**Kick-off: a robot vacuum cleaner that also mops**

Owners of flats with hard floors, rugs and low furniture want daily cleaning without lifting a finger. Our dealers ask for a low robot that vacuums and mops in one pass.

**Business**
- 60,000 a year, at a works cost of about €60.
- We are an appliance maker with moulding, press and assembly shops. Suppliers cover castings, turned and sheet parts, rubber, textiles, springs, glass, motors, cells and electronics.

**Size and mass**
- At most 85 mm high, and 350 mm long and wide, mop cloth included and loose bristles excepted.
- At most 4 kg empty.
- Turns on the spot between chair legs 400 mm apart.

**Work**
- Rated power 25 W; 3.3 hours per charge in a quiet mode of 11 W.
- At least 0.2 m/s.
- Room for 0.35 L of dust and 0.2 L of water; carries 0.3 kg of the two together.
- Reaches the dirt along skirting boards.
- No water may drip while it stands or is carried.

**Surroundings**
- Crosses door sills up to 18 mm.
- Stops at stairs.
- Notices furniture at a push of 10 N or less.
- The top must stay free of scratches under keys and cleaning cloths.
- Household safety to IEC 60335-2-2.

**Existing dock**
- Two sprung contacts, 75 mm apart, meet the underside about 50 mm behind the nose, with 19 V and 0.6 A.
- It guides the robot in by infrared beams at 38 kHz.

**Care**
- Owners empty it, and clean its brushes and filters, without tools.
- Service staff change the battery and either wheel drive from below with a screwdriver.

## Design

## What the brief asks of the machine

The robot weighs 3.33 kg, and 3.63 kg with its load, or 36 N. Quiet running needs 11 W × 3.3 h = 36 Wh. Four 18650 cells of 2.6 Ah give 14.4 V × 2.6 Ah = 37 Wh; three give 28 Wh and fall short. They pack two by two into 67 × 37 × 37 mm, which fits under an 85 mm limit.

At full suction the robot takes 1.7 A, or 24.5 W. The blower gets 0.8 A of that, so it must be a 12 W unit.

## Turning between chair legs, under a sofa

| Choice | Taken | Alternative, and why it loses |
|---|---|---|
| Plan | Round, axle near the middle | A square front 310 mm wide has corners 224 mm from the axle's middle: it needs 448 mm to turn |
| Finding its way | Infrared sensors, bumper and wheel encoders | A laser turret adds some 20 mm to a 75 mm body, and cost |
| Dust and water | Bin stacked on tank in one cassette | Swapping bin for tank gives each more room, but ends one-pass cleaning |
| Wheel motor | On the suspension pivot, ahead of the wheel | In line with the wheel it would need the width that the roller uses |
| Water feed | Pump presses air into a sealed tank | A wick keeps dripping at rest |
| Top | Glass, 4 mm | Clear plastic is lighter, but keys scratch it |

The cassette fills the rear. Battery, blower, pump and motors lie ahead of the axle, so the robot leans on its front caster. I estimate the mass centre 16 mm ahead of the axle when empty. With 0.3 kg in the cassette, 89 mm behind the axle, it is still about 7 mm ahead.

## Wheels that keep their grip

Each wheel hangs on a 52 mm arm and drops through 29°, or 25 mm. Its spring pulls with 14.9 N at a 30 mm lever, which makes 14.9 × 30 / 52 = 8.6 N at the tyre. A loaded tyre carries 17 N, so the body stays on its stops on a flat floor, and the wheel follows when the belly rides on an edge.

A 6,500 rpm brushed motor drives through four spur stages, 80.6 : 1. On 65 mm tyres that makes 0.27 m/s. The rated 0.2 N·m per wheel gives 0.2 / 0.0325 = 6 N, or 12 N for both, a third of the robot's weight.

The last pinion sees most: 0.2 N·m / 12.6 mm = 16 N on a 4.5 mm face of module 0.7. With a form factor of 0.3 that is 17 MPa, and 29 MPa at the 0.35 N·m peak. Acetal runs against PA6, as unlike plastics wear less. The tyre overhangs the 685 ball bearing, which carries 17 × 21.5 / 14.5 = 25 N from the floor; the acetal lid holds the axle's other end.

The cost aim settles the drives: brushed motors and moulded gears. The side brushes reuse the wheels' pinion and first two gears, so three moulds supply 12 of the robot's 20 gears.

## Dirt from the skirting to the bin

The side brushes reach 72.5 mm from hubs that stand 88.6 mm off centre. They sweep 322 mm, past the bumper on both sides, at 200 rpm.

The suction opening is about 140 mm wide. The roller's drive stands at its left end between the wheel wells, so the opening sits 8 mm to the right. A belt (16:40) takes the motor's fast stage, and one gear pair (12:38) the slow one; the roller turns at about 1,000 rpm. Its bristles press 1 mm into the floor; its blades, which would slap, only 0.25 mm.

Air goes through the bin, foam and HEPA filter before it reaches the blower, which therefore sees only clean air. A rubber flap shuts the bin when the blower stops.

## Water that stays put

Two duckbill valves open at 1 kPa. A full tank's water stands 22 mm above their slits and presses with 0.2 kPa, so its own weight doesn't open them while the robot stands level; the pump's pressure does. The cloth hangs on hook patches under a plate that slides off.

## Sills, stairs and table legs

The nose slopes up at 33°, and the bumper's strip clears 20.6 mm. The bumper floats on two stainless leaf springs and slides back 4 mm onto two switches. Each of the four arms, 30 × 5 × 0.3 mm, has about 0.24 N/mm: 4 × 0.24 × 4 = 3.8 N, plus the switches and friction.

Five infrared sensors watch for stairs: one at the nose, one outboard of each wheel and, as even a short way back can end over a stair, one behind each wheel, outboard of the mop plate. Four look out through the bumper's window. Four receivers hear the dock's beams, and nickelled pads 75 mm apart meet its contacts.

## Materials and processes at 60,000 a year

| Pieces | Material | Process, and what it asks |
|---|---|---|
| Chassis; upper shell, battery cover | ABS V0; PC-ABS V0 | Injection moulding; flame-retardant, as they enclose board and pack; walls lean 0.6° |
| Bumper, wheel covers, housings, cassette, ducts | ABS | Injection moulding; shut-off edges lean 3.5° |
| Gears, latches, caster turret | Acetal, PA6 | Injection moulding; wheels cored to a 2 mm web |
| Tyres, roller blades, brush arms | TPE | Moulded over their cores |
| Wheel axles | Free-cutting steel | Turned, knurled for hub and gear |
| Leaf springs; charging pads | Stainless 301; brass | Stamped and bent |
| Seals, tape, dust washers | Foam, felt | Die-cut |
| Motors, blower, pump, cells, bearings, glass | – | Bought |

Shell and chassis don't shrink alike, so the chassis takes the shell's screws in slots that point at the middle.

## Wiring, building and service

One main board lies over the front half, with sockets round its edge. The side sensors' harnesses run round the rim, well above the tank; those of the rear sensors cross over the wheel housings. The wheel motor sits on the pivot, so its leads hardly move.

Wheel modules, side gearboxes and cleaning head are built apart. Housings, gearboxes, head, blower, duct, pump and board go in from above; wheel modules, covers and battery from below. The shell takes six screws from below, and the glass is bonded on.

Each wheel cover carries the lower halves of the arm's bearings. With its three screws out, and the spring and the motor's plug freed, the module comes down. The battery cover has two screws. Bin, filters, roller guard, side brushes and mop plate come off by hand.

## Check against the brief

- **Size:** met. 75 mm high, of 85; 318 mm long with the cloth, 314 mm wide over the bumper's play to both sides, of 350.
- **Mass:** met, 3.33 kg of the 4 kg allowed. The glass alone is π × 13.7² × 0.4 cm × 2.5 g/cm³ = 0.59 kg, the price of a hard top.
- **Turning:** met. The nose sweeps a 323 mm circle between legs 400 mm apart.
- **Power and running time:** both to be tested. The 24.5 W at full suction lie only 2% under 25 W, on currents not yet measured; if they prove higher, the blower must run slower. Running time: 37.4 / 11 = 3.4 h leaves only 3% in hand with a new pack, and an aged one falls below 3.3 h, so the pack needs cells of more than 2.6 Ah.
- **Speed:** met, 0.27 m/s where 0.2 is asked.
- **Dust and water room:** met by volume. The bin holds 156 cm² × 3.2 cm = 0.50 L, less about 0.11 L for filter box, spout and latch cup: 0.39 L, for 0.35. The tank holds about 0.23 L, for 0.2. The inlet's sill is only 11 mm above the bin's floor, so how full the bin gets before dust blocks the flap is to be tested; short of 0.35 L, the inlet must sit higher.
- **Load of 0.3 kg:** to be tested. At rest the caster keeps only 36 × 7 / 107 = 2 N, which a brisk start can lift, so the controller must hold forward starts, and stops in reverse, to 1 m/s². With the mass centre about 45 mm up, that takes 3.63 × 1 × 0.045 = 0.16 N·m of the 36 × 0.007 = 0.25 N·m that keeps the caster down.
- **Skirting:** the brushes reach past the body; pick-up to be tested.
- **Rugs:** open. The cloth can't lift, so a mopping run wets them; a lift for the mop plate, or a sensor that keeps the robot off rugs, is to be worked out.
- **Dripping:** missed, both at rest and when carried on its side. The valves open at five times the standing head, but the tank keeps some pressure after pumping, and tilting or warming adds to it. A room that warms by 5 °C raises the shut-in air by 100 kPa × 5 / 293 = 1.7 kPa, enough to push water out at rest. On its side, a full tank's water stands 132 mm above the lower valve: 1.3 kPa, which opens it. Both outlets need a shut-off that a spring keeps closed and that opens only for pumping; its drive and cost are to be worked out.
- **Sills of 18 mm:** missed. The nose's ramp leads up onto them, but with both tyres square to a sharp edge each needs 17 N × 32.5 mm × 0.9 = 0.5 N·m, against a peak of 0.35. The estimate allows about 7 mm; tyre grip is a further limit. Bevelled sills and slanting approaches are to be tested. Each wheel needs a motor good for over 0.5 N·m, as a lower gear would leave 0.27 × 0.35 / 0.5 = 0.19 m/s, and a tyre with lugs that hook over the edge. The lugs' grip, and the motor's room, current and load on the gears, are to be worked out and tested.
- **Stairs:** to be tested, both ways. The side sensors lead the axle by 26 mm. Braking with the rated 12 N, or 3.3 m/s², takes 11 mm from full speed, which leaves 0.06 s to react. In reverse the rear pair leads it by 35 mm. From 0.27 m/s a stop at 1 m/s² would take 0.27² / 2 = 36 mm, so the controller must hold reversing to 0.1 m/s. The stop then takes 0.1² / 2 = 5 mm, and the other 30 mm leave 0.3 s to notice the edge.
- **Push of 10 N:** to be tested; about 5 N expected.
- **Scratches and IEC 60335-2-2:** to be tested.
- **Dock:** contact positions met, 75 mm apart and 51 mm behind the nose. Its 19 V exceed the full pack's 16.8 V; charging at 0.6 A and homing to be tested.
- **Care and service:** met for emptying, cleaning and the battery. On the wheel drive, freeing the spring and the motor's plug from below is to be tested.
- **Cost:** not costed. The €60 needs a priced parts list, with shut-offs and stronger motors, before release. Brushed motors, shared gears and the missing laser turret serve it.

## Drips and high sills

The model that follows doesn't yet have what these two points call for. Both hold up its release: drips because a wet floor can hurt someone, sills because the brief asks for 18 mm.

design.py (build123d, millimetres) builds the pieces and their assembly, and ends with product, the parts list, where each made piece names the folder of its shop programs. Part 1 of 4:

FILE: design.py
"""Slim round robot vacuum and mop. It stands on its wheels, nose toward -y, the side marked R at +x."""
import math
from functools import cache

from build123d import *


SIDES = (-1, 1)  # L, R
WALL, RIM_WALL = 2.5, 3.5
DRAFT, SHUT_OFF = 0.6, 3.5  # of walls; of a window's edge, along which the mould's halves shut on each other
CORNER_R, ROOT_R = 1.2, 0.8  # inside corners between walls, and at the roots of ribs and thin walls
SEAM = 0.3  # gap round covers
PILOT, SMALL_PILOT, TINY_PILOT = 2.1, 1.8, 1.6  # for 2.6, 2.2 and 2 mm thread-forming screws
CLEAR, SMALL_CLEAR = 2.9, 2.5
BOSS_R, GRIP = 2.7, 0.08  # screw posts; interference of press fits in plastic

BELLY_Z, FLOOR_Z, LEDGE_Z, SPLIT_Z, DECK_Z, HEIGHT = 10, 12.5, 24.5, 57.5, 68.5, 75
BODY_Y, BODY_R, FLAT_R, NOSE_R, RIM_SLOPE = 4, 150.5, 131, 141, 0.51
FRONT_Y, FRONT_R = 6, 148  # the wall behind the bumper
WAIST_X, SHOULDER_Y, HIP_Y = 139.5, -3.6, 7  # the gap behind the bumper's ends
RAMP_Y, RAMP_R, RAMP_SLOPE = 80, 200, 0.65
MOUND, MOUND_R, MOUND_Z = (82.5, -76), 29, 8
TOWERS = [(s * x, y) for x, y in ((60.7, -101.6), (135.5, 18.2), (106, 92)) for s in SIDES]
TOWER_SEAT_Z, TOWER_SLOT = 54, 1  # seats and screw holes are slots that point at the middle, as shell and chassis don't shrink alike
VENT_ANGLES = [26 + 2.2 * k for k in range(9)]
ROCKER_ANGLE, JACK_ANGLE = 13, 20.5
SPEAKER, SPEAKER_Z = (-107.5, 62), 14
GLASS_R, GLASS_T, TAPE_T, TAPE_W, TAPE_GROOVE = 137, 4, 1, 12, 0.5  # the tape stands proud of its groove, so the glass bears on it alone
BUTTON, BUTTON_R, BUTTON_FLANGE_Z = (0, -98), 8, DECK_Z - 0.4
RIB_T, RIB_Z = 1.3, FLOOR_Z + 7.5  # ribs that stiffen the belly from wall to wall
CROSS_RIBS = [(-91, -58, -15), (-78, 20, 52), (-43, 3, 68), (-58, 3, 68), (76, -134, -95), (76, 95, 134)]  # y, from x, to x
LONG_RIBS = [(-20, -99, -71), (20, -99, -23), (-52, -122, -86), (52, -122, -23)]  # x, from y, to y

# Bumper. Its strip passes over sills of 20 mm
BUMPER_Y, BUMPER_R, BUMPER_Z, BUMPER_TOP, BUMPER_END, BUMPER_TRAVEL, SIDE_PLAY = 2, 154.5, 24, 73.5, -1, 4, 2.5
STRIP_R, STRIP_Z, STRIP_SCREW_R = 143.6, 20.6, 150.9
STRIP_ANGLES = (-84, -48.5, -9, 9, 48.5, 84)
PAD_END_Y, PAD_Z, STRIP_BOSS_R, STRIP_BOSS_Z = -26, (27, 37), 2.5, BUMPER_Z + 9
WINDOW_X, WINDOW_END_Y, WINDOW_Z, WINDOW_EDGE_R = 137, -60.3, 53.5, 0.3
LEAF_ANGLE, LEAF_R, LEAF_T, LEAF_BEND_R, LEAF_SEAT_Z = 17, 145.9, 0.3, 1.2, 55
LEAF_ROOT, LEAF_ARM, LEAF_SLANT, LEAF_WIDE, LEAF_DROP, LEAF_TAB, LEAF_HOLE = 4.5, 30, 4, 5, 19, 10.5, 7.5
BUMP_ANGLE, BUMP_R, BUMP_Z = 35, 145.7, 31  # the levers stand just clear of the bumper
GUIDE_T, GUIDE_Y, GUIDE_Z = 1.6, -139.7, 65.5  # a tongue in a groove at the nose: the bumper slides back on it, and rocks about it at a side knock
SWITCH_PINS, SWITCH_HINGE, SWITCH_T, SWITCH_SLANT = 3.25, (-5.4, 4.1, 2.9), 5.8, 18

# Infrared sensors
SENSOR_L, SENSOR_W, SENSOR_NOSE, SENSOR_RIM, LED_X, SENSOR_BOARD_T = 24, 8, 6, 4.2, 5.5, 1.2
CLIFFS, CLIFF_SEAT_Z = [(0, -135.4, 0), (-135, -19, 90), (135, -19, 90)], 27.5
REAR_CLIFFS = [(-132, 42, -106), (132, 42, -74)]  # behind the wheels, and outboard of the mop plate
CLIFF_WALL_Y = -9  # the outer wall of a side cell ends here, before it runs out to a feather edge
LOOKOUT_ANGLES, LOOKOUT_R = (-52, -9, 9, 52), 143.78  # obstacle and wall sensors
BEACON_ANGLES, BEACON_SIZE, BEACON_LENS_R, BEACON_LEAD = (2.2, 97), (5, 3, 7), 1.9, 5.5  # receivers for the dock's beams and the remote, in nose and hips

# Caster, charging pads, battery
CASTER, CASTER_WELL_R, CASTER_ROOF_Z, CASTER_BOSS_Z = (0, -107.3), 22, 34, 50
TURRET_R, CASTER_R, CASTER_TRAIL, CASTER_ANGLE = 21, 11.5, 7, -10
TURRET_Z, TURRET_TOP, TURRET_SLOPE, STEM_D, STEM_L, STEM_Z = 4.5, 27, 0.8, 4, 28, 25.5
TURRET_WALL, TURRET_DECK_Z, TROUGH_Y, TROUGH_FLOOR = 1.7, 25.8, 4, [(9, 6.7), (25, 19.5)]
CHARGE, CHARGE_L, CHARGE_W, CHARGE_T, CHARGE_Z = (37.5, -103.5), 20, 18, 0.5, 9
CHARGE_LEG, CHARGE_LEG_W, CHARGE_BEND_R = 7, 4, 0.5
BATTERY, BATTERY_SIZE, BATTERY_LEAD, BATTERY_ROOF_Z = (-31, -50.3), (67, 37, 37), (-60, -50), 51
BATTERY_KEY = (BATTERY[0] - BATTERY_SIZE[0] / 2, BATTERY[1] + 10)  # a rib in the bay and a groove in the pack: it fits one way only
BATTERY_SCREWS, BATTERY_TABS, BATTERY_EDGE_Y = [(-49.5, -77), (4.7, -77)], (-52, -34), -28
COVER_SCREWS, COVER_EAR, COVER_SEAT_Z, COVER_TOP = [(76.8, -56), (76.8, -26)], (131.3, -44), 14.5, LEDGE_Z

# Drive wheels. In a module, z points outward from the case's inner face and x along the arm.
# The wheel cover carries the lower halves of the arm's bearings: with it off, the module comes out downward
TRACK, WHEEL_R, WHEEL_W, RIM_R, TREAD_RIBS = 207, 32.5, 17, 28.5, 40
PIVOT_Y, ARM, DROP = -45, 52, 29
WHEEL_Y = PIVOT_Y + ARM
CASE_X, CASE_SPLIT, CASE_W, CASE_WALL = 113, 9, 13, 1.5
WELL_IN_X, WELL_MID_X, WELL_OUT_X, WELL_FRONT_Y, WELL_WALL = 93.8, 114.7, 127, -32.6, 2.2
JOURNAL_R, TRUNNION_R, TRUNNION_X, WAY_OUT = 17.5, 3.5, 128.8, (10, 1.5)  # a module is lowered, and then drawn rearward to pass the belly
CASE_SCREWS = [(-9.5, 11.7), (47, 17), (44.5, -16.2)]
LUG_LEAN, LUG_R, LUG_W, LUG_T, LUG_X, FINGER_R, FINGER_T = 12, 30.5, 7.5, 4, 116.2, 30, 3.5
LUG_FOOT = LUG_X - CASE_X - LUG_T / 2
ROOF_Z, CHANNEL_Z, SPRING_D, ANCHOR_Y, HORN, HORN_Z, REST_OFF = 56, 66.4, 6, 17, (2.6, 3.4), (58.2, 59.7), 1.5
HOUSING_SCREWS = [(102, 47.5), (111, -70.5), (87.5, -23.4)]
DROP_SWITCH, DROP_BOSS_X, DROP_BOSS_Z = (128.6, -27), 134.4, 50.3
WHEEL_MOTOR_L, WHEEL_MOTOR_SCREWS, WHEEL_MOTOR_TURN, FLAT_MOTOR_R = 23, 8.5, 115, 16

STAGES = [(0.5, 11, 28), (0.5, 12, 38), (0.6, 12, 40), (0.7, 12, 36)]
CENTRES = [m * (a + b) / 2 for m, a, b in STAGES]
SHIFT, BACKLASH = 0.3, 0.07
NARROW, WIDE, GEAR_L, GEAR_SEAT, PIN_D = 3.5, 4.5, 8.4, 2.3, 2
AXLE_STEPS = [(6, -14, -5), (5, -5, GEAR_SEAT), (4, GEAR_SEAT, GEAR_SEAT + GEAR_L), (3.5, GEAR_SEAT + GEAR_L, CASE_W)]  # diameter, from, to
AXLE_CHAMFER, PIN_SEAT, PIN_SLOT = 0.4, PIN_D - 0.03, 0.5

# Side brushes
BRUSH, BRUSH_R, BRUSH_HUB_R, BRUSH_ARM_R, BRUSH_Z, BRUSH_ANGLES = (88.6, -83.8), 72.5, 11.25, 25, 3, (24, 164)
SQUARE, HUB_WELL_R, HUB_WELL_Z = 5, 13.5, 15.5
ARM_SLOPE, ARM_Z, TUFT_LANDS = 12, 5.7, 56  # the arms slope down from the hub well's edge, and press the bristles flat on the floor
SQUARE_Z, SOCKET_TOP, SOCKET_W, BARB_W, BARB_WINDOW_Z = (6.5, 17.5), 13, 7.8, 2.6, (6.8, 9)
BOX_FOOT_Z, BOX_PIN_Z, BOX_Z, BOX_GEAR_Z, BOX_TOP_Z, BOX_EAR_Z = 19.3, 20.1, 21.5, 23.5, 36.1, 34
BOX_EARS = [(18.6, 5), (-17.8, -22)]
SIDE_MOTOR_L, SIDE_MOTOR_SCREWS, SIDE_MOTOR_TURN = 19.5, 11, 140

# Roller, guard and chamber. In the drive, z points outward from the case's inner face, and y up
ROLLER_X, ROLLER_Y, ROLLER_Z, ROLLER_HALF, CORE_R = 8, 3.5, 17.8, 68.5, 9.5
BRISTLE_R, ROLLER_R = ROLLER_Z + 1, ROLLER_Z + 0.25  # the bristles press 1 mm into the floor; the blades, which would drag and slap at that, only wipe it
ROLLER_TWIST, ROLLER_ANGLE, TUFT_PITCH, TUFT_D, TUFT_DEPTH = 50, -103, 4, 2.4, 3
NECK_R, NECK_Z, GROOVE_R, OPENING_R, LIP_PITCH = 8, 65.5, 8.1, BRISTLE_R + 0.4, 3.4
CORE_ENDS, CAP_X, CAP_L, CAP_W = (-73, 70.5), 79, 5.6, 18
CAP_SEAT = CAP_W / 2 + 0.15
GUARD, GUARD_Z, GUARD_TAIL = (-70.5, 91.3, -18.5, 34.5), 5, (-26.5, 36.5, 45.3)
MOUTH, GUARD_TABS = (-61.7, 78.3), (-42, 38)
LATCH_X, LATCH_Y, LATCH_OFF, LATCH_TRAVEL = 5, 37.3, 22, 3.5
CHAMBER_R, CHAMBER_EAR_Z = 19.5, 20
CHAMBER_SCREWS = [(-20, -23.6), (55, -23.6), (-58, 40), (68, 40)]
DRIVE_X, DRIVE_W, DRIVE_MOTOR = -71.2, 15.9, (13.5, 35.2)
DRIVE_EARS, DRIVE_SCREWS = [(-24.5, 5), (22, 10)], [(-13.4, 20.8), (24.6, 23.6), (1.6, 43.4)]
BELT_PITCH, BELT_TEETH, BELT_W, BELT_Z, BELT_CENTRES, PULLEYS = 2, 55, 6, 11.4, 25.85, (16, 40)
BUSH_D, BUSH_L, BUSH_GRIP = 4, 2, 0.06

# Air path
PORT_X, PORT_Y, INLET_Z, OUTLET_Z, GASKET_T = (-28, 46), 48.7, (44.5, 53), (58.5, 64.7), 3
BLOWER, BLOWER_Z, SCROLL_H, BLOWER_LUG_Z = (40, -42.5), 36, 19, 43
COLLAR_R, INLET_R, DUCT_Z, DUCT_TOP = 18.5, 13, 56.5, 66.3
DUCT_SCREWS = [(-38, 40), (55, 40)]

# Water feed. A pump beside the caster presses air into the sealed tank; water leaves by two check valves, which still need a shut-off for when it stands
PUMP, PUMP_TURN, PUMP_Z, PUMP_R, PUMP_EAR, PUMP_PORT = (38.5, -101), 125, 40.5, 13, 18.5, (4.5, -13.5, 10)
AIR_PORT, HOSE_Y, HOSE_D, BARB_D, VALVE_HOLE = (82, 23.5), 40.5, 4, 2.4, 5

BAY_X, BAY_Y, BAY_LEDGE_X = 93, 46.5, 84
TANK_Z, TANK_TOP, BIN_Z, BIN_TOP, LID_TOP, BIN_Y, BIN_WALL = 12.5, 28.5, 31, 65.5, 67.9, 50.5, 3
TANK_WALL, BIN_FLOOR_Z, SUMP, SUMP_Z, BIN_PEG = 2.8, 33.2, (-82, 82, 50.5, 106, 3.5), 8.3, (72, 68)
HOLD_X, HOLD_Y, HOLD_LIP_Z, FLUTE_Y, FLUTE_R, FLUTE_DEPTH = 18, 137, 22.5, 100, 16, 5  # finger holds of cassette and lid
FILTER, FILTER_Z, FOAM_T, FILTER_NOTCH = (-31, 49, 80, 132), (52.5, 60.3), 3, 18
BIN_LATCH_X, BIN_LATCH_Y, BIN_LATCH_TRAVEL, CUP_Z = 11.5, 144.2, 3, 55.5
FILL, FILL_D, FILL_Z, FILL_TAB, TETHER = (-55, 112), 12, BIN_Z + 2.5, 20.5, 22
FLAP_T, SPOUT_WALL = 0.3, 2
CATCH_Y, CATCH_W, CATCH_T, CATCH_WINDOW_Z = 70, 9, 1.2, (50.5, 53.5)
NOZZLE, LEVER, LEVER_Z, LEVER_SWING = (42.5, 65), (46.3, 127.5), 7.5, 25
LEVER_SPRING, LEVER_ARM_Y, LEVER_STOP, LEVER_PEG, BARB_Z = (-13, -17.1, 10.7), 2.9, (-9.8, 10.1), 1.8, 8.7
PLATE_Z, PLATE_T, PLATE_R, PLATE_SLOT, HOOK_Y, PLATE_ENTRY = 3.5, 2.5, 150.4, (82.5, 90), (95, 101), 13
PATCHES, PATCH = [(0, 71.3, 0), (0, 134.8, 0), (-96.8, 77, -39), (96.8, 77, 39)], (36, 16)

# Main board
BOARD_T = 1.6
BOARD_TOP = SPLIT_Z + BOARD_T
PLUNGER_Z = BOARD_TOP + 5
BOARD_X, BOARD_FRONT, BOARD_STEP, BOARD_REAR = 48, -124, (6, -78), -32
BOARD_OUTLINE = [(-BOARD_X, BOARD_FRONT), (BOARD_X, BOARD_FRONT), (BOARD_X, BOARD_STEP[1]), BOARD_STEP, (BOARD_STEP[0], BOARD_REAR), (-BOARD_X, BOARD_REAR)]
BOARD_SCREWS = [(-30, -119), (30, -119), (0, -85), (-42, -38), (0, -56)]
SOCKETS = {  # the middle of each mouth, and the way it faces
    **{f"{hand} {name}": (s * BOARD_X, y, 90 - 90 * s) for s, hand in zip(SIDES, ("left", "right")) for name, y in (("wheel", -87.2), ("brush", -100.6), ("sensors", -114))},
    "battery": (-BOARD_X, BATTERY_LEAD[1], 180), "speaker": (-27, BOARD_REAR, 90), "roller": (-15, BOARD_REAR, 90), "switch": (-2, BOARD_REAR, 90), "blower": (BOARD_STEP[0], -68, 0),
    "dock": (16, BOARD_STEP[1], 90), "jack": (25, BOARD_STEP[1], 90), "pump": (33, BOARD_STEP[1], 90), "front sensors": (0, BOARD_FRONT, 270),
    "left rear sensor": (-35, BOARD_REAR, 90), "right rear sensor": (41, BOARD_STEP[1], 90)}
POWER_SOCKETS, SOCKET_PEG_D, SOCKET_PEG_IN = ("battery", "switch"), 3, 4.6  # Micro-Fit 3.0, which snaps into the board by a peg
SENSOR_WIRE_X, SENSOR_HOLE = 9.6, 2.4


# ---------------------------------------------------------------- places

def polar(r, angle, centre=(0, 0)):
    return centre[0] + r * math.cos(math.radians(angle)), centre[1] + r * math.sin(math.radians(angle))


def bearing_of(a, b):
    return math.degrees(math.atan2(b[1] - a[1], b[0] - a[0]))


def meeting(a, ra, b, rb, side):
    """The point ra from a and rb from b, left (1) or right (-1) of the line from a to b."""
    d = math.dist(a, b)
    return polar(ra, bearing_of(a, b) + side * math.degrees(math.acos((ra * ra + d * d - rb * rb) / (2 * ra * d))), a)


def both(points):
    return [(s * x, y) for s in SIDES for x, y in points]


def on_nose(angle, r, z, centre=FRONT_Y):
    """A place on the front wall, with its y pointing outward."""
    return Location((*polar(r, angle - 90, (0, centre)), z), (0, 0, angle + 180))


def on_hip(angle, z):
    """A place on the rear wall's outside, with its z pointing outward and its y up."""
    return Plane((*polar(BODY_R, angle, (0, BODY_Y)), z), (*polar(1, angle + 90), 0), (*polar(1, angle), 0)).location


def meshed(shafts, stages, first=0):
    """The angle at which each gear of a train stands, so that its teeth enter the gaps of the one before."""
    angles = [first]
    for a, b, (_, pinion, wheel) in zip(shafts, shafts[1:], stages):
        line = bearing_of(a, b)
        angles.append(line + 180 + 180 / wheel + (line - angles[-1]) * pinion / wheel)
    return angles


WHEEL_SHAFTS = [(0, 0), polar(CENTRES[0], 25), polar(CENTRES[1], 16, polar(CENTRES[0], 25))]
WHEEL_SHAFTS += [meeting(WHEEL_SHAFTS[2], CENTRES[2], (ARM, 0), CENTRES[3], -1), (ARM, 0)]
BOX_SECOND = polar(CENTRES[2], 188)
BOX_FIRST = meeting((0, 0), 15.3, BOX_SECOND, CENTRES[1], 1)
BOX_SHAFTS = [meeting((0, 0), 7, BOX_FIRST, CENTRES[0], -1), BOX_FIRST, BOX_SECOND, (0, 0)]
DRIVE_IDLER = meeting((0, 0), CENTRES[1], DRIVE_MOTOR, BELT_CENTRES, 1)
ROLLER_MOTOR_TURN = bearing_of(DRIVE_MOTOR, DRIVE_IDLER) + 90  # its screws stand to either side of the belt, and are tightened with the belt on
STRIP_SCREWS = [polar(STRIP_SCREW_R, a - 90, (0, BUMPER_Y)) for a in STRIP_ANGLES]
LEAF_SCREWS = both([polar(LEAF_R - LEAF_HOLE, LEAF_ANGLE - 90, (0, BUMPER_Y))])
BOX_SCREWS = both([(BRUSH[0] + x, BRUSH[1] + y) for x, y in BOX_EARS])
BLOWER_LUGS = [polar(40, 153), polar(43, 280)]
BLOWER_SCREWS = [(BLOWER[0] + x, BLOWER[1] + y) for x, y in BLOWER_LUGS]
PUMP_SCREWS = [polar(s * PUMP_EAR, PUMP_TURN, PUMP) for s in SIDES]
BEACONS = [on_nose(s * angle, r, SPLIT_Z - 0.1 - BEACON_SIZE[2], y) for angle, r, y in zip(BEACON_ANGLES, (FRONT_R - 0.3, BODY_R - BEACON_LENS_R), (FRONT_Y, BODY_Y)) for s in SIDES]
ACROSS = Plane.YZ  # sections drawn in y and z, extruded along x
FACING = Plane((0, 0, 0), (1, 0, 0), (0, -1, 0))  # drawn in x and z, extruded toward the nose


# ---------------------------------------------------------------- sketches and features

def rect(x0, x1, y0, y1, r=0):
    with BuildSketch() as sketch:
        with Locations(((x0 + x1) / 2, (y0 + y1) / 2)):
            Rectangle(abs(x1 - x0), abs(y1 - y0))
        if r:
            fillet(sketch.vertices(), r)
    return sketch.sketch


def centred(length, width, r=0):
    return rect(-length / 2, length / 2, -width / 2, width / 2, r)


def disc(r, *centres):
    with BuildSketch() as sketch:
        with Locations(*(centres or [(0, 0)])):
            Circle(r)
    return sketch.sketch


def slots(width, travel, centres, toward):
    """Slots that point at one place."""
    with BuildSketch() as sketch:
        for centre in centres:
            with Locations(centre):
                SlotCenterToCenter(travel, width, rotation=bearing_of(centre, toward))
    return sketch.sketch


def poly(*corners, r=0):
    with BuildSketch() as sketch:
        Polygon(*corners, align=None)
        if r:
            fillet(sketch.vertices(), r)
    return sketch.sketch


def merged(*profiles):
    with BuildSketch() as sketch:
        for profile in profiles:
            add(profile)
    return sketch.sketch


def pair(profile):
    return merged(profile, profile.mirror(Plane.YZ))


def blunted(profile, r):
    with BuildSketch() as sketch:
        add(profile)
        fillet(sketch.vertices(), r)
    return sketch.sketch


def grown(profile, by):
    with BuildSketch() as sketch:
        add(profile)
        offset(amount=by, kind=Kind.INTERSECTION)
    return sketch.sketch


def wrapped(*circles):
    """The outline of a taut band round circles (centre, radius), given counter-clockwise."""
    ring = list(zip(circles, circles[1:] + circles[:1]))
    normals = [bearing_of(a, b) - math.degrees(math.acos((ra - rb) / math.dist(a, b))) for (a, ra), (b, rb) in ring]
    with BuildSketch() as sketch:
        with BuildLine():
            for k, ((a, ra), (b, rb)) in enumerate(ring):
                CenterArc(a, ra, normals[k - 1], (normals[k] - normals[k - 1]) % 360)
                Line(polar(ra, normals[k], a), polar(rb, normals[k], b))
        make_face()
    return sketch.sketch


def prism(profile, z0, z1, angle=DRAFT, on=Plane.XY):
    """The profile extruded from z0 to z1. Walls over 3 mm high lean in by the draft angle on the way, or out if it is negative."""
    way, bodies = Vector(0, 0, z1 - z0), []
    for face in profile.faces():
        body = Solid.extrude(face.moved(Pos(0, 0, z0)), way)
        if angle and way.length > 3:
            body = body.draft([f for f in body.faces() if abs(f.normal_at().Z) < 0.01], Plane((0, 0, z0), z_dir=way), angle)
        bodies.append(body.moved(on.location))
    return bodies[0] if len(bodies) == 1 else Part(bodies)


def pad(profile, z0, z1, angle=DRAFT, on=Plane.XY):
    add(prism(profile, z0, z1, angle, on))


def pocket(profile, z0, z1, angle=DRAFT, on=Plane.XY):
    add(prism(profile, z0, z1, angle, on), mode=Mode.SUBTRACT)


def holes(d, centres, z0, z1, angle=DRAFT, on=Plane.XY):
    pocket(disc(d / 2, *centres), z0, z1, angle, on)


def sharp_corners(part, sense=1):
    """The edges at which two faces meet in an inside corner, or with a sense of -1 in an outside one."""
    normals, corners = {}, ShapeList()
    for face in part.faces():
        for edge in face.edges():
            normal = face.normal_at(edge @ 0.5)
            if sense * normals.setdefault(edge, normal).cross(normal).dot(edge % 0.5) > 0.4:
                corners.append(edge)
    return corners


def rounded(room, r, mouth):
    """A room with all its edges rounded but those of its mouth, which is level: it leaves inside corners of that radius."""
    return room.fillet(r, [edge for edge in sharp_corners(room, -1) if abs((edge @ 0.5).Z - mouth) > 0.01])


def roots(part, *heights):
    """The inside corners that lie level at these heights."""
    return sharp_corners(part).filter_by(lambda edge: any(all(abs((edge @ t).Z - z) < 0.01 for t in (0, 0.5, 1)) for z in heights))


def turned(section, centre=(0, 0), r=0):
    """A section of (radius, z) revolved about an upright axis."""
    with BuildPart() as body:
        revolve(Plane.XZ * poly(*section, r=r), Axis.Z)
    return body.part.moved(Pos(*centre))


def press_seat(d, floor, land, mouth, centre=(0, 0)):
    """A bore that grips from its floor to the end of its land, with a tapered lead-in from there to its mouth."""
    r = d / 2 - GRIP / 2
    return turned([(0, floor), (r, floor), (r, land), (r + 0.2, mouth), (0, mouth)], centre)


def mirrored(part, about=Plane.YZ):
    with BuildPart() as other_hand:
        add(part.mirror(about))
    return other_hand.part


def teeth(module, count, shift):
    """Involute spur teeth, 20 degrees, with one tooth on +x."""
    pitch, pressure = module * count / 2, math.radians(20)
    base, tip, root = pitch * math.cos(pressure), pitch + module * (0.95 + shift), pitch - module * (1.25 - shift)

    def involute(r):
        a = math.acos(min(1, base / r))
        return math.tan(a) - a

    def flank(r, k, side):
        half = (math.pi / 2 + 2 * shift * math.tan(pressure) - BACKLASH / module) / count + involute(pitch) - involute(r)
        return polar(r, 360 * k / count + side * math.degrees(half))

    radii, edges = (root, (max(base, root) + tip) / 2, tip), []
    for k in range(count):
        edges += [Edge.make_three_point_arc(*[flank(r, k, -1) for r in radii]), Edge.make_line(flank(tip, k, -1), flank(tip, k, 1)),
                  Edge.make_three_point_arc(*[flank(r, k, 1) for r in radii[::-1]]), Edge.make_line(flank(root, k, 1), flank(root, k + 1, -1))]
    return Face(Wire(edges))


def pinion_teeth(stage):
    return teeth(STAGES[stage][0], STAGES[stage][1], SHIFT)


def wheel_teeth(stage):
    return teeth(STAGES[stage][0], STAGES[stage][2], -SHIFT)


def gear_room(stage):
    """Radius of the room that a stage's wheel turns in."""
    return STAGES[stage][0] * (STAGES[stage][2] / 2 + 1) + 0.7


# ---------------------------------------------------------------- chassis and covers

def hull_plan(inset=0):
    rim = RIM_WALL if inset else 0
    rear = disc(BODY_R - rim, (0, BODY_Y)) & rect(-200, 200, HIP_Y + inset, 200)
    front = disc(FRONT_R - rim, (0, FRONT_Y)) & rect(-200, 200, -200, SHOULDER_Y - inset)
    ramps = pair(poly((WAIST_X - 1, SHOULDER_Y - 1), (WAIST_X + SIDE_PLAY + 1, SHOULDER_Y - 1), (WAIST_X - 1, SHOULDER_Y + SIDE_PLAY + 1)))  # they turn a side knock rearward, and centre the bumper again
    return merged(rear, front, rect(inset - WAIST_X, WAIST_X - inset, -10, 12), *([] if inset else [ramps]))


@cache
def hull(inset=0):
    """The lower body's skin, or the room inside it."""
    with BuildPart() as body:
        pad(hull_plan(inset), SPLIT_Z, BELLY_Z + inset)
        for s in SIDES if not inset else ():  # mounds that lift the bristles off the belly
            loft([Pos(s * MOUND[0], MOUND[1], BELLY_Z) * disc(MOUND_R), Pos(s * BRUSH[0], BRUSH[1], MOUND_Z) * disc(17.5)])
        for y, r, slope in ((BODY_Y, FLAT_R, RIM_SLOPE), (RAMP_Y, RAMP_R, RAMP_SLOPE)):
            low, high = [r + (z - BELLY_Z - inset * math.hypot(1, slope)) / slope for z in (5, 35)]
            add(turned([(0, 5), (low, 5), (high, 35), (high, HEIGHT), (0, HEIGHT)], (0, y)), mode=Mode.INTERSECT)
        step = turned([(NOSE_R - inset - 0.6, 5), (170, 5), (170, LEDGE_Z + inset), (NOSE_R - inset, LEDGE_Z + inset)], (0, BODY_Y))
        add(step & prism(rect(-200, 200, -200, 0), 0, 30, 0), mode=Mode.SUBTRACT)  # the bumper's strip slides under this ledge
    return body.part


def battery_cover_plan():
    return merged(poly((-71.5, BATTERY_EDGE_Y), (-71.5, -67), (-51.5, -83), (16, -83), (16, BATTERY_EDGE_Y), r=1.5), rect(-7, 8, -84.8, -82))


def wheel_cover_plan(gap=0):
    x, y = WELL_IN_X + 0.3, WELL_FRONT_Y - SEAM
    return grown(poly((72, -61), (150, -61), (150, y), (x, y), (x, -21), (72, -21)), gap or 0.01) & disc(NOSE_R + 2, (0, BODY_Y))


def well_plans(more=0):
    """Room for the tyre and motor, and for the gear case."""
    return (rect(WELL_IN_X - more, WELL_MID_X + more, PIVOT_Y - 19.3 - more, WHEEL_Y + 34.3 + more),
            rect(WELL_MID_X - 4 - more, WELL_OUT_X + more, PIVOT_Y - 14 - more, WHEEL_Y + 17.5 + more, 2.5 + more))


def bay_plan(gap=0):
    x, y = BAY_X - gap, BAY_Y + gap
    return poly((-x, 170), (-x, y), (-32, y), (-29, y + WALL), (39, y + WALL), (42, y), (x, y), (x, 170))


def guard_plan(gap=0):
    return merged(rect(GUARD[0] - gap, GUARD[1] + gap, GUARD[2] - gap, GUARD[3] + gap), rect(GUARD_TAIL[0] - gap, GUARD_TAIL[1] + gap, 25, GUARD_TAIL[2] + gap, 1.5))


def cliff_plans(more):
    return merged(*[Location((x, y, 0), (0, 0, a)) * centred(SENSOR_L + 2 * more, SENSOR_W + 2 * more) for x, y, a in CLIFFS + REAR_CLIFFS])


def switch_pins(place):
    """A microswitch's screw, and its peg."""
    return [tuple((place * Pos(s * SWITCH_PINS, 0)).position)[:2] for s in SIDES]


def trunnion_way(x):
    return pair(rect(WELL_OUT_X - 1, x, PIVOT_Y - TRUNNION_R - 0.8, PIVOT_Y + TRUNNION_R + WAY_OUT[1] + 0.6))


def web(post, way, length=5, wide=RIB_T):
    return Location((*post, 0), (0, 0, way)) * rect(0, length, -wide / 2, wide / 2)


@cache
def chassis_room():
    """The chassis's open inside. Whatever is cut from it here stands in the chassis as a wall, well or boss."""
    def stand(profile, top, r=0):
        pocket(profile, top, 5, -DRAFT)
        if r:  # blends it into the floor that it stands on
            fillet([edge for edge in room.edges(Select.NEW) if edge.length > 12 and edge.center().Z < top - 1 and abs((edge % 0.3).Z) < 0.001], r)

    def notch(profile, sill):
        pad(profile, sill, SPLIT_Z, -SHUT_OFF)

    def seat(angle, wide, sill, r=BODY_R, y=BODY_Y):
        """A notch whose flanks hold a part; only its mouth leans."""
        pad(on_nose(angle, r, 0, y) * rect(-wide / 2, wide / 2, -5, 0), SPLIT_Z, sill)
        notch(on_nose(angle, r, 0, y) * rect(-wide / 2, wide / 2, -0.6, 1.4), sill)

    cover_screws = BATTERY_SCREWS + both(COVER_SCREWS)
    posts = [(both(HOUSING_SCREWS), WHEEL_R), (CHAMBER_SCREWS, CHAMBER_EAR_Z), (BOX_SCREWS, BOX_EAR_Z), (BLOWER_SCREWS, BLOWER_LUG_Z - 1), (DUCT_SCREWS, DUCT_Z), (LEAF_SCREWS, LEAF_SEAT_Z), (BOARD_SCREWS[:3], SPLIT_Z), (PUMP_SCREWS, PUMP_Z)]
    with BuildPart() as room:
        add(hull(WALL))
        fillet([edge for edge in sharp_corners(room.part, -1).filter_by_position(Axis.Z, FLOOR_Z + 1, SPLIT_Z - 1) if edge.length > 30], CORNER_R)
        stand(merged(*[rect(x0, x1, y - RIB_T / 2, y + RIB_T / 2) for y, x0, x1 in CROSS_RIBS], *[rect(x - RIB_T / 2, x + RIB_T / 2, y0, y1) for x, y0, y1 in LONG_RIBS]), RIB_Z, RIB_T / 2)
        stand(grown(bay_plan(), 2.8), SPLIT_Z)  # cassette bay
        pad(bay_plan(), FLOOR_Z, SPLIT_Z, -DRAFT)
        pad(rect(PORT_X[0] - 6, PORT_X[1] + 6, 43, 52), SPLIT_Z, INLET_Z[0] - 3.5)  # gap for throat and duct
        pocket(pair(rect(WELL_OUT_X - 1, WELL_OUT_X + 5, PIVOT_Y - 16, PIVOT_Y - 10)), WHEEL_R, LEDGE_Z + 1, -DRAFT)  # ties each wheel well's corner to the rim
        pad(pair(well_plans(1)[1]), LEDGE_Z, WHEEL_R)
        stand(pair(merged(*well_plans(WELL_WALL)) - merged(*well_plans(0.2))), WHEEL_R)  # wheel wells
        ledge = merged(grown(battery_cover_plan(), WALL), pair(merged(rect(68, 92.5, -63.5, -22), rect(71.6, 92.5, -23, -20.6))))
        pocket(ledge - merged(*[rect(x - 6, x + 6, -29.5, -20) for x in BATTERY_TABS]), FLOOR_Z, COVER_SEAT_Z)  # seat of the three covers
        pad(pair(rect(84, WELL_IN_X + 1, PIVOT_Y - 16.3, PIVOT_Y + JOURNAL_R + WAY_OUT[1] + 0.4)), FLOOR_Z, SPLIT_Z, -DRAFT)  # the modules' way out
        pad(pair(rect(WELL_IN_X - 4, WELL_IN_X + 0.8, PIVOT_Y - JOURNAL_R - 0.3, PIVOT_Y)), COVER_SEAT_Z, SPLIT_Z, -DRAFT)
        pad(disc(gear_room(2) + CASE_WALL + 0.3, *both([BRUSH])), BOX_Z - 1, LEDGE_Z + WALL + 1, -DRAFT)  # the side gearboxes reach into the ledge
        stand(Pos(*BATTERY) * centred(BATTERY_SIZE[0] + 7, BATTERY_SIZE[1] + 6.4, 4.5), 53.8, ROOT_R)
        stand(disc(5.6, *cover_screws), COVER_SEAT_Z + 2)
        stand(disc(BOSS_R, *cover_screws), 23)
        stand(disc(BOSS_R, *both([COVER_EAR])), WHEEL_R - 1)
        pad(trunnion_way(TRUNNION_X + 0.5), LEDGE_Z, WHEEL_R, -DRAFT)
        stand(disc(CASTER_WELL_R + 2.2, CASTER), CASTER_ROOF_Z + WALL, 0.5)
        stand(disc(STEM_D / 2 + 2.2, CASTER), CASTER_BOSS_Z, ROOT_R)
        stand(disc(HUB_WELL_R + WALL, *both([BRUSH])), HUB_WELL_Z + WALL, ROOT_R)
        stand(cliff_plans(2), CLIFF_SEAT_Z)
        pad(Pos(*CLIFFS[0][:2]) * centred(SENSOR_L + 4.4, SENSOR_W + 0.4), CLIFF_SEAT_Z, SPLIT_Z, -DRAFT)  # way down for the front sensor
        stand(disc(5.9, *TOWERS), SPLIT_Z, ROOT_R)
        pad(slots(6.3, TOWER_SLOT, TOWERS, (0, BODY_Y)), SPLIT_Z, SPLIT_Z - 1)  # seats that centre the upper shell's pilots
        stand(disc(11.4, SPEAKER), SPEAKER_Z + 1.5)
        pad(disc(10.1, SPEAKER), SPEAKER_Z, SPEAKER_Z + 1.5)
        pad(disc(8.4, SPEAKER), FLOOR_Z, SPEAKER_Z)
        for centres, top in posts:
            stand(disc(BOSS_R, *centres), top)
        stand(disc(BOSS_R, *BOARD_SCREWS[3:]), SPLIT_Z)
        for centres, way, top in ((CHAMBER_SCREWS[2:], 90, CHAMBER_EAR_Z), (BLOWER_SCREWS[:1], 245, BLOWER_LUG_Z - 1)):  # webs that tie posts to walls
            stand(merged(*[web(at, way) for at in centres]), top - 1)
        stand(merged(*[web(at, 90, wide=4.4) for at in DUCT_SCREWS]), DUCT_Z - 1)  # a post that stands close to a wall is joined to it fully
        stand(pair(web(BOX_SCREWS[2], bearing_of((0, BODY_Y), BOX_SCREWS[2]), 4, 4.4)), LEDGE_Z + 2)
        stand(pair(merged(*[web(at, way) for at, way in zip(HOUSING_SCREWS, (270, 90, 0))], web(TOWERS[3], 180, 7.6, 7.6))), WHEEL_R - 1)
        stand(pair(web(LEAF_SCREWS[1], LEAF_ANGLE - 90, 4)), LEAF_SEAT_Z - 1)
        pad(disc(PILOT / 2, *BOARD_SCREWS[3:]), SPLIT_Z, SPLIT_Z - 5.9)
        for centres, top in posts:
            pad(disc(PILOT / 2, *centres), top, top - 7.5)
        # Notches in the rim, which the upper shell closes
        notch(merged(*[on_nose(a, FRONT_R - 2, 0) * centred(SENSOR_L + 0.2, 6.8) for a in LOOKOUT_ANGLES]), WINDOW_Z - SENSOR_W / 2)
        for s in SIDES:
            seat(s * BEACON_ANGLES[0], BEACON_SIZE[0] + 0.2, BEACONS[0].position.Z, FRONT_R, FRONT_Y)
            seat(s * BEACON_ANGLES[1], BEACON_SIZE[0] + 0.2, BEACONS[0].position.Z)
        pad(merged(*[on_nose(s * LEAF_ANGLE, LEAF_R - 3, 0, BUMPER_Y) * centred(7, 5.4) for s in SIDES]), SPLIT_Z, LEAF_SEAT_Z)
        for s in SIDES:  # seats of the bump switches
            place = on_nose(s * BUMP_ANGLE, BUMP_R, 0)
            screw, peg = switch_pins(place)
            stand(place * centred(11.5, 4.8), BUMP_Z)
            notch(place * centred(13.6, 6.4), BUMP_Z)
            pad(disc(TINY_PILOT / 2, screw), BUMP_Z, BUMP_Z - 4.8)
            pocket(disc(1, peg), BUMP_Z, BUMP_Z + 3)
        notch(pair(merged(*[Pos(0, BODY_Y) * Rot(0, 0, a) * Pos(BODY_R - 2, 0) * centred(5, 1.9) for a in VENT_ANGLES])), SPLIT_Z - 16)
        seat(90 + ROCKER_ANGLE, 13.6, SPLIT_Z - 8.5)  # rocker cut-out 13.5 x 8.5
        seat(90 + JACK_ANGLE, 9.3, SPLIT_Z - 9.1)
    return room.part


@cache
def make_chassis():
    cover_screws = BATTERY_SCREWS + both(COVER_SCREWS)
    with BuildPart() as chassis:
        add(hull())
        pad(pair(Pos(*CHARGE) * centred(CHARGE_L + 6, CHARGE_W + 7, 5)), FLOOR_Z - 1, CHARGE_Z)  # plinths of the charging pads
        pad(on_nose(0, FRONT_R, 0) * rect(-0.8, 0.8, -1, 2.4), SPLIT_Z, SPLIT_Z - 8)  # shades one dock receiver from the other's side
        add(chassis_room(), mode=Mode.SUBTRACT)
        pocket(pair(rect(STRIP_SCREWS[-1][0] - STRIP_BOSS_R - SIDE_PLAY - 0.1, BODY_R, -18, -6.5)), LEDGE_Z, STRIP_BOSS_Z + 0.5)  # room for the bumper's end bosses
        pocket(pair(merged(rect(WELL_OUT_X - 2, BODY_R, -61.3, WELL_FRONT_Y), rect(WELL_MID_X, BODY_R, PIVOT_Y - 14, WELL_FRONT_Y))), BELLY_Z, LEDGE_Z)
        covers = merged(grown(battery_cover_plan(), SEAM), pair(wheel_cover_plan(SEAM)), rect(-5, 5, CASTER[1] + CASTER_WELL_R - 2, -83))  # the tab's recess opens into the caster's well
        add(prism(covers, 7, COVER_TOP, 0) - hull(WALL + 0.05), mode=Mode.SUBTRACT)
        wheels = pair(merged(*well_plans()) & rect(0, 200, WELL_FRONT_Y - 1, 50))
        drive = rect(DRIVE_X - DRIVE_W - 2.4, GUARD[0], -9, 21.8)
        bay = bay_plan() - pair(rect(BAY_LEDGE_X, BAY_X + 1, 40, 96))
        pocket(merged(drive, guard_plan(SEAM), bay), FLOOR_Z, BELLY_Z)
        pocket(wheels, BELLY_Z, FLOOR_Z + 1)
        add(rounded(prism(Pos(*BATTERY) * centred(BATTERY_SIZE[0] + 2.4, BATTERY_SIZE[1] + 2.2, 2), FLOOR_Z, BATTERY_ROOF_Z), CORNER_R, FLOOR_Z), mode=Mode.SUBTRACT)
        pad(Pos(*BATTERY_KEY) * rect(-2, 2.2, -0.8, 0.8), BATTERY_ROOF_Z, COVER_SEAT_Z + 4, 0.5)
        pad(disc(BOSS_R, *BOARD_SCREWS[3:]), BATTERY_ROOF_Z, BATTERY_ROOF_Z - 0.5)
        pocket(Pos(*BATTERY_LEAD) * centred(8, 14, 2), BATTERY_ROOF_Z, BATTERY_ROOF_Z + 3)  # for the pack's connector
        pocket(merged(*[rect(x - 5.5, x + 5.5, -31.5, BATTERY_EDGE_Y) for x in BATTERY_TABS]), FLOOR_Z, 16)
        holes(8.4, cover_screws, FLOOR_Z, COVER_SEAT_Z)
        holes(PILOT, cover_screws, COVER_SEAT_Z, 21.8)
        holes(SMALL_PILOT, both([COVER_EAR]), COVER_TOP, COVER_TOP + 5.8)
        add(rounded(prism(disc(CASTER_WELL_R, CASTER), BELLY_Z, CASTER_ROOF_Z), CORNER_R, BELLY_Z), mode=Mode.SUBTRACT)
        holes(STEM_D + 0.2, [CASTER], CASTER_ROOF_Z, CASTER_BOSS_Z + 0.5, 0)
        holes(2 * HUB_WELL_R, both([BRUSH]), MOUND_Z, HUB_WELL_Z)
        holes(8.8, both([BRUSH]), HUB_WELL_Z, HUB_WELL_Z + WALL)
        holes(8.3, TOWERS, BELLY_Z - 1, TOWER_SEAT_Z)
        pocket(slots(CLEAR + 0.1, TOWER_SLOT, TOWERS, (0, BODY_Y)), TOWER_SEAT_Z, SPLIT_Z - 0.6)
        pocket(cliff_plans(0.1), CLIFF_SEAT_Z, BELLY_Z, -DRAFT)
        pocket(pair(rect(CLIFFS[2][0], NOSE_R + 1, CLIFFS[2][1] - 4, CLIFF_WALL_Y)), LEDGE_Z, BELLY_Z, -DRAFT)
        legs = [(CHARGE[0], CHARGE[1] + s * (CHARGE_W - CHARGE_T - 0.6) / 2) for s in SIDES]
        pocket(merged(*[Pos(*at) * centred(CHARGE_LEG_W, 1.2) for at in both(legs)]), CHARGE_Z, FLOOR_Z, 0)
        holes(2.4, [SPEAKER] + [polar(5, 60 * k, SPEAKER) for k in range(6)], BELLY_Z, FLOOR_Z)
        holes(3 - GRIP, [AIR_PORT], -BAY_Y, 4 - BAY_Y, 0, FACING)  # for the hose elbow
        by_bay = sharp_corners(chassis.part).filter_by(GeomType.LINE).filter_by_position(Axis.Y, BAY_Y - 4, BAY_Y + 14)
        fillet([edge for edge in by_bay if edge.length > 16 and 70 < abs(edge.center().X) < 100], ROOT_R)  # where the bay's walls meet each other, the belly and the wheel wells
    return chassis.part


def cover(plan, screws):
    """A piece of the belly's skin with sunk screw seats."""
    with BuildPart() as piece:
        pad(plan, COVER_TOP, 7)
        add(hull(), mode=Mode.INTERSECT)
        add(hull(WALL), mode=Mode.SUBTRACT)
        pad(disc(4, *screws), FLOOR_Z - 0.5, COVER_SEAT_Z)
        holes(5.5, screws, MOUND_Z, FLOOR_Z - 0.2)
        holes(CLEAR, screws, FLOOR_Z - 0.2, COVER_SEAT_Z)
    return piece.part


def make_battery_cover():
    with BuildPart() as piece:
        add(cover(battery_cover_plan(), BATTERY_SCREWS))
        for x in BATTERY_TABS:  # tabs that hook over the floor
            pad(poly((-30.8, FLOOR_Z - 0.5), (-28.6, FLOOR_Z - 0.5), (-28.6, FLOOR_Z), (-25.5, FLOOR_Z), (-25.6, 13.8), (-30.7, 14.3)), x - 5, x + 5, 0, ACROSS)
    return piece.part


def bearing_seats():
    """Of the right arm, half in the housing and half in the cover."""
    return [prism(disc(r + 0.15, (PIVOT_Y, WHEEL_R)), x - 2.5, x + 2.5, 0, ACROSS) for r, x in ((JOURNAL_R, WELL_IN_X - 1.5), (TRUNNION_R, WELL_OUT_X + 1.5))]


@cache
def make_wheel_cover_right():
    with BuildPart() as piece:
        add(cover(wheel_cover_plan(), COVER_SCREWS))
        pocket(disc(13.3, (PIVOT_Y, WHEEL_R)), CASE_X, CASE_X + CASE_W + 0.5, 0, ACROSS)  # room for the gear case
        pad(rect(WELL_IN_X - WELL_WALL, WELL_IN_X, PIVOT_Y - 15.7, PIVOT_Y + 15.7), FLOOR_Z, WHEEL_R - 11)  # saddles under the arm's journal and trunnion
        pad(rect(WELL_OUT_X - 0.2, TRUNNION_X + 0.1, PIVOT_Y - TRUNNION_R - 0.6, PIVOT_Y + TRUNNION_R + 0.6), COVER_SEAT_Z - 0.1, WHEEL_R - 2)
        add(bearing_seats(), mode=Mode.SUBTRACT)
        pad(disc(3.4, COVER_EAR), COVER_TOP, COVER_SEAT_Z + 1)
        holes(4.6, [COVER_EAR], COVER_SEAT_Z - 3, COVER_TOP - 3)
        holes(SMALL_CLEAR, [COVER_EAR], COVER_TOP - 3, COVER_TOP)
    return piece.part


def make_wheel_cover_left():
    return mirrored(make_wheel_cover_right())


def make_charging_pad():
    edge, r = CHARGE_W / 2, CHARGE_BEND_R + CHARGE_T
    with BuildPart() as piece:
        pad(charging_pad_plan(), 0, CHARGE_T)
        knee = (disc(r, (edge - r, r)) - disc(CHARGE_BEND_R, (edge - r, r))) & rect(edge - r, edge, 0, r)
        pad(pair(merged(knee, rect(edge - CHARGE_T, edge, r, CHARGE_LEG))), -CHARGE_LEG_W / 2, CHARGE_LEG_W / 2, 0, ACROSS)
    return piece.part


def charging_pad_plan():
    root = CHARGE_W / 2 - CHARGE_BEND_R - CHARGE_T  # a relief beside each leg
    return merged(centred(CHARGE_L, CHARGE_W, 3) - (centred(CHARGE_LEG_W + 1.4, CHARGE_W + 2) - centred(20, 2 * root - 1)), centred(CHARGE_LEG_W, 2 * root))


# ---------------------------------------------------------------- upper shell

def guide_groove_plan(more=0):
    half = GUIDE_T / 2 + 0.25 + more
    return rect(-half, half, -BUMPER_R, GUIDE_Y + BUMPER_TRAVEL + 0.3 + more)


@cache
def shell_room():
    roof, bay_x = DECK_Z - 1.5, BAY_X + 1.2
    ribs = merged(*[rect(bay_x, 150, y - 1, y + 1) for y in (68, 80, TOWERS[-1][1])], rect(TOWERS[-1][0] - 1, TOWERS[-1][0] + 1, 68, TOWERS[-1][1]))
    with BuildPart() as hip:
        pad(hull_plan(WALL) & rect(bay_x + 2, 200, HIP_Y + WALL, 200), SPLIT_Z, roof)
        pocket(merged(ribs, disc(3, TOWERS[-1])), SPLIT_Z, roof, -DRAFT)
        add(rounded(hip.part, CORNER_R, SPLIT_Z), mode=Mode.REPLACE)
    with BuildPart() as room:
        add(rounded(prism(hull_plan(WALL) & rect(-200, 200, -200, HIP_Y + 6), SPLIT_Z, DECK_Z - 2), CORNER_R, SPLIT_Z))
        add([hip.part, mirrored(hip.part)])
        middle = disc(GLASS_R - 0.6, (0, BODY_Y)) & rect(-200, 200, -200, BAY_Y + 2)
        pad(middle, SPLIT_Z, roof)
        thin = merged(rect(-200, 200, -34, 28), rect(-BAY_X - 1, BAY_X + 1, -30, 200), rect(0, 70, -70, 0), pair(rect(LUG_X - 6, LUG_X + 6, -59, 0)), rect(-BOARD_X - 2, 10, -58, 0), disc(BUTTON_R + 3, BUTTON))
        pad(thin & grown(middle, -0.3), roof, DECK_Z)  # the deck is thinner where something stands under it
        add(rounded(prism(rect(-bay_x, bay_x, BAY_Y - 5, 175), SPLIT_Z, DECK_Z, SHUT_OFF), 1, SPLIT_Z))  # the cassette's bay
        pocket(disc(3, *TOWERS[:4]), SPLIT_Z, DECK_Z, -DRAFT)
        fillet([edge for edge in sharp_corners(room.part, -1).filter_by(GeomType.CIRCLE) if edge.radius < 4 and edge.center().Z >= roof - 0.01], ROOT_R)
        pocket(guide_groove_plan(1.5), GUIDE_Z - 2, DECK_Z, -DRAFT)
    return room.part

def make_upper_shell():
    ring, deck = HEIGHT - 2, HEIGHT - GLASS_T - TAPE_T + TAPE_GROOVE
    with BuildPart() as shell:
        pad(hull_plan() & rect(-200, 200, HIP_Y, 200), SPLIT_Z, ring)
        fillet(shell.edges().group_by(Axis.Z)[-1].filter_by(GeomType.CIRCLE), 2)
        pad(hull_plan(), SPLIT_Z, DECK_Z + 0.5)
        pad(disc(GLASS_R + 2, (0, BODY_Y)), DECK_Z, HEIGHT - 0.2)
        holes(2 * GLASS_R + 1.2, [(0, BODY_Y)], HEIGHT, deck)
        pocket(Pos(0, BODY_Y) * (disc(GLASS_R - 1.5) - disc(GLASS_R - TAPE_W - 2.5)), deck, deck - TAPE_GROOVE)
        add(shell_room(), mode=Mode.SUBTRACT)
        pad(disc(3, *TOWERS), SPLIT_Z, SPLIT_Z - 1)
        holes(PILOT, TOWERS, SPLIT_Z - 1, DECK_Z - 1)
        holes(2 * BUTTON_R + 0.5, [BUTTON], DECK_Z, ring)
        pocket(guide_groove_plan(), GUIDE_Z - 0.5, ring, -DRAFT)
        pocket(merged(rect(-12.3, 12.3, BIN_LATCH_Y - 1, BIN_LATCH_Y + 4.6), rect(-7.4, 7.4, BIN_LATCH_Y + 1, 160)), ring, DECK_Z)  # the cassette's latch stands in this notch
    return shell.part


def make_glass_top():
    with BuildPart() as glass:
        pad(disc(GLASS_R), 0, GLASS_T)
        chamfer(glass.edges().group_by(Axis.Z)[-1], 0.5)
        holes(2 * BUTTON_R + 2, [(BUTTON[0], BUTTON[1] - BODY_Y)], 0, GLASS_T)
    return glass.part


def make_glass_tape():
    with BuildPart() as tape:
        pad(disc(GLASS_R - 2) - disc(GLASS_R - TAPE_W - 2), 0, TAPE_T)
    return tape.part


def make_start_button():
    """It is clear, and guides the light of the lamps under it. It rests on the switch, at z = 0, with its flange clear of the deck."""
    flange, top = BUTTON_FLANGE_Z - PLUNGER_Z, HEIGHT - PLUNGER_Z
    with BuildPart() as button:
        add(turned([(0, 0), (1.5, 0), (1.7, top - 2), (BUTTON_R - 1.7, top - 2), (BUTTON_R - 1.5, flange - 1.4), (BUTTON_R + 1.5, flange - 1.4), (BUTTON_R + 1.5, flange),
                    (BUTTON_R + 0.05, flange), (BUTTON_R - 0.05, top - 0.4), (BUTTON_R - 0.5, top), (0, top)]))
    return button.part


# ---------------------------------------------------------------- bumper

def bumper_cone(inset):
    return prism(disc(BUMPER_R - inset, (0, BUMPER_Y)), BUMPER_Z, BUMPER_TOP)


def window_prism(more):
    return prism(rect(-WINDOW_X - more, WINDOW_X + more, WINDOW_Z - 6.3 - more, WINDOW_Z + 6.3 + more, 3), 50, 160, DRAFT, FACING)


@cache
def bumper_room():
    inner = BUMPER_R - WALL
    return turned([(0, BUMPER_Z), (inner, BUMPER_Z), (inner - 0.48, DECK_Z + 1.05), (GLASS_R + 4.5, DECK_Z + 1.6), (0, DECK_Z + 1.6)], (0, BUMPER_Y))


def make_bumper():
    with BuildPart() as bumper:
        add(bumper_cone(0))
        fillet(bumper.edges().group_by(Axis.Z)[-1], 3)
        add(rounded(bumper_room(), CORNER_R, BUMPER_Z), mode=Mode.SUBTRACT)
        holes(2 * GLASS_R + 9, [(0, BUMPER_Y)], DECK_Z + 1.5, BUMPER_TOP)
        pocket(rect(-200, 200, BUMPER_END - 0.1, 200), BUMPER_Z, BUMPER_TOP, -DRAFT)
        add(window_prism(0), mode=Mode.SUBTRACT)
        skin = bumper.faces().sort_by(SortBy.AREA)[-1]
        fillet(skin.inner_wires()[0].edges(), WINDOW_EDGE_R)  # blunts the window's slanting ends
        pad(disc(STRIP_BOSS_R, *STRIP_SCREWS), STRIP_BOSS_Z, BUMPER_Z)
        pad(pair(rect(WAIST_X + SIDE_PLAY - 0.2, BUMPER_R - 1.5, SHOULDER_Y - 0.2, BUMPER_END - 0.5, 0.6)), STRIP_BOSS_Z, BUMPER_Z)  # returns that catch behind the shoulders
        holes(SMALL_PILOT, STRIP_SCREWS, BUMPER_Z, STRIP_BOSS_Z - 1.5)
        pad(rect(-GUIDE_T / 2, GUIDE_T / 2, GUIDE_Z, DECK_Z + 2.5), -GUIDE_Y, BUMPER_R - BUMPER_Y - WALL + 0.5, -DRAFT, FACING)
    return bumper.part


def make_bumper_strip():
    with BuildPart() as strip:
        ring = (disc(BUMPER_R - 0.2, (0, BUMPER_Y)) - disc(STRIP_R, (0, BUMPER_Y))) & rect(-200, 200, -200, BUMPER_END - 0.1)
        pad(ring - rect(-15, 15, -144.4, -130) - pair(rect(130, 143.5, -36.5, SHOULDER_Y)) - disc(3.6 + SIDE_PLAY, *both([(COVER_EAR[0], COVER_EAR[1] - BUMPER_TRAVEL / 2)])), BUMPER_Z, STRIP_Z, 1)
        holes(4.5, STRIP_SCREWS, STRIP_Z, STRIP_Z + 1.9)
        holes(SMALL_CLEAR, STRIP_SCREWS, STRIP_Z + 1.9, BUMPER_Z)
    return strip.part


def make_bumper_pad():
    low, high = PAD_Z
    with BuildPart() as band:
        add(turned([(BUMPER_R - 1, low), (BUMPER_R + 1.4, low), (BUMPER_R + 2, low + 1), (BUMPER_R + 2, high - 1), (BUMPER_R + 1.4, high), (BUMPER_R - 1, high)], (0, BUMPER_Y)))
        add(bumper_cone(0), mode=Mode.SUBTRACT)
        pocket(poly((0, BUMPER_Y), (200, PAD_END_Y * 1.4), (200, 200), (-200, 200), (-200, PAD_END_Y * 1.4)), low, high, 0)
    return band.part


def make_bumper_window():
    """Passes infrared only."""
    with BuildPart() as lens:
        add((bumper_cone(0) - bumper_cone(WALL - 0.7)) & window_prism(-0.1))
        add((bumper_cone(WALL - 0.7) - bumper_cone(WALL + 0.3)) & window_prism(-0.1))
        add((bumper_cone(WALL) - bumper_cone(WALL + 1.1)) & window_prism(1.5))
        add(bumper_cone(WALL - 0.2) & window_prism(-1.8), mode=Mode.SUBTRACT)
        pocket(rect(-200, 200, WINDOW_END_Y, 0), BUMPER_Z, HEIGHT, 0)  # blunt ends
    return lens.part


def make_leaf_spring():
    """Its stem hangs in the plane y = 0 from a tab on z = 0, and its arms lean out toward +y."""
    r, t, low = LEAF_BEND_R, LEAF_T, -LEAF_DROP
    with BuildPart() as leaf:
        pad(rect(-3, 3, -LEAF_TAB, -r) - disc(CLEAR / 2, (0, -LEAF_HOLE)), 0, t)
        knee = (disc(r + t, (-r, -r)) - disc(r, (-r, -r))) & rect(-r, t, -r, t)
        pad(merged(knee, rect(0, t, low, -r)), -3, 3, 0, ACROSS)
        centre = (LEAF_ROOT, r + t)
        bend = [polar(radius, angle, centre) for radius, angle in ((r + t, -90), (r + t, LEAF_SLANT - 90), (r, LEAF_SLANT - 90), (r, -90))]
        arm = poly((0, 0), bend[0], bend[1], polar(LEAF_ARM, LEAF_SLANT, bend[1]), polar(LEAF_ARM, LEAF_SLANT, bend[2]), bend[2], bend[3], (0, t))
        pad(pair(arm), low - LEAF_WIDE / 2, low + LEAF_WIDE / 2, 0)
    return leaf.part


# ---------------------------------------------------------------- sensors and boards

def make_sensor_holder():
    """Black, with a cell each for emitter and receiver, so that no light passes between them. z = 0 is the seat of its ears; it looks toward -z."""
    with BuildPart() as holder:
        pad(centred(SENSOR_L, SENSOR_W, 0.6), 0, -SENSOR_NOSE)
        pad(centred(SENSOR_L, SENSOR_W, 0.6), 0, SENSOR_RIM)
        pad(centred(SENSOR_L + 3.6, 3), 0, 1.5)
        pocket(pair(rect(2.2, SENSOR_L / 2 - 1.3, -2.9, 2.9, 1)), SENSOR_RIM, -SENSOR_NOSE)
        holes(SMALL_PILOT, [(0, 0)], SENSOR_RIM, -3)
    return holder.part


def make_sensor_board():
    with BuildPart() as board:
        pad(centred(SENSOR_L, SENSOR_W), 0, SENSOR_BOARD_T)
        holes(SENSOR_HOLE, [(0, 0)], 0, SENSOR_BOARD_T)
    return board.part


def make_main_board():
    with BuildPart() as board:
        pad(poly(*BOARD_OUTLINE, r=2), 0, BOARD_T)
        holes(CLEAR, BOARD_SCREWS, 0, BOARD_T)
        holes(SOCKET_PEG_D, [polar(-SOCKET_PEG_IN, facing, (x, y)) for x, y, facing in map(SOCKETS.get, POWER_SOCKETS)], 0, BOARD_T)
    return board.part


# ---------------------------------------------------------------- caster

def caster_pocket_plan(more=0):
    return disc(CASTER_R + 0.8 + more, (0, CASTER_TRAIL)) & rect(-10 - more, 10 + more, -30, 30)


def turret_dome():
    """Ahead of the roller it is cut away to a cone, which carries a sill's edge on from the nose's ramp."""
    low, foot, rim, mouth = TURRET_Z, TURRET_Z - 1, TURRET_R - 0.2, CASTER_R + 0.8
    with BuildPart() as dome:
        with BuildSketch(Plane.XZ):
            with BuildLine():
                ThreePointArc((0, low), (11, low + 1.5), (rim, 12))
                Polyline((rim, 12), (TURRET_R, TURRET_TOP), (0, TURRET_TOP), (0, low))
            make_face()
        revolve(axis=Axis.Z)
        add(turned([(0, foot), (mouth - 1 / TURRET_SLOPE, foot), (mouth + 29 / TURRET_SLOPE, foot + 30), (0, foot + 30)], (0, CASTER_TRAIL)), mode=Mode.INTERSECT)
    return dome.part


@cache
def turret_room():
    """A trough round the roller's pocket, with a conical floor and a block over each end of the pin."""
    bore, side = Rot(0, 0, 90) * disc(TURRET_R - 2.1), 10 + TURRET_WALL + 0.1
    with BuildPart() as room:
        add(Rot(0, 0, 90) * turned([*TROUGH_FLOOR, *[(r, TURRET_TOP) for r, _ in TROUGH_FLOOR[::-1]]], (TROUGH_Y, 0)))
        add(prism(blunted(bore - caster_pocket_plan(TURRET_WALL + 0.1) - rect(-side, side, CASTER_TRAIL, 30), 1.6), 5, TURRET_TOP, -1), mode=Mode.INTERSECT)
        add(rounded(room.part, TURRET_WALL / 2, TURRET_TOP), mode=Mode.REPLACE)
        block = prism(rect(-TURRET_R, TURRET_R, CASTER_TRAIL - 3.2, CASTER_TRAIL + 3.2), CASTER_R + 3.3, 5, -2)
        add(block.fillet(1.5, block.edges().filter_by(Axis.X).group_by(Axis.Z)[-1]), mode=Mode.SUBTRACT)
        add(rounded(room.part, ROOT_R, TURRET_TOP), mode=Mode.REPLACE)
    return room.part
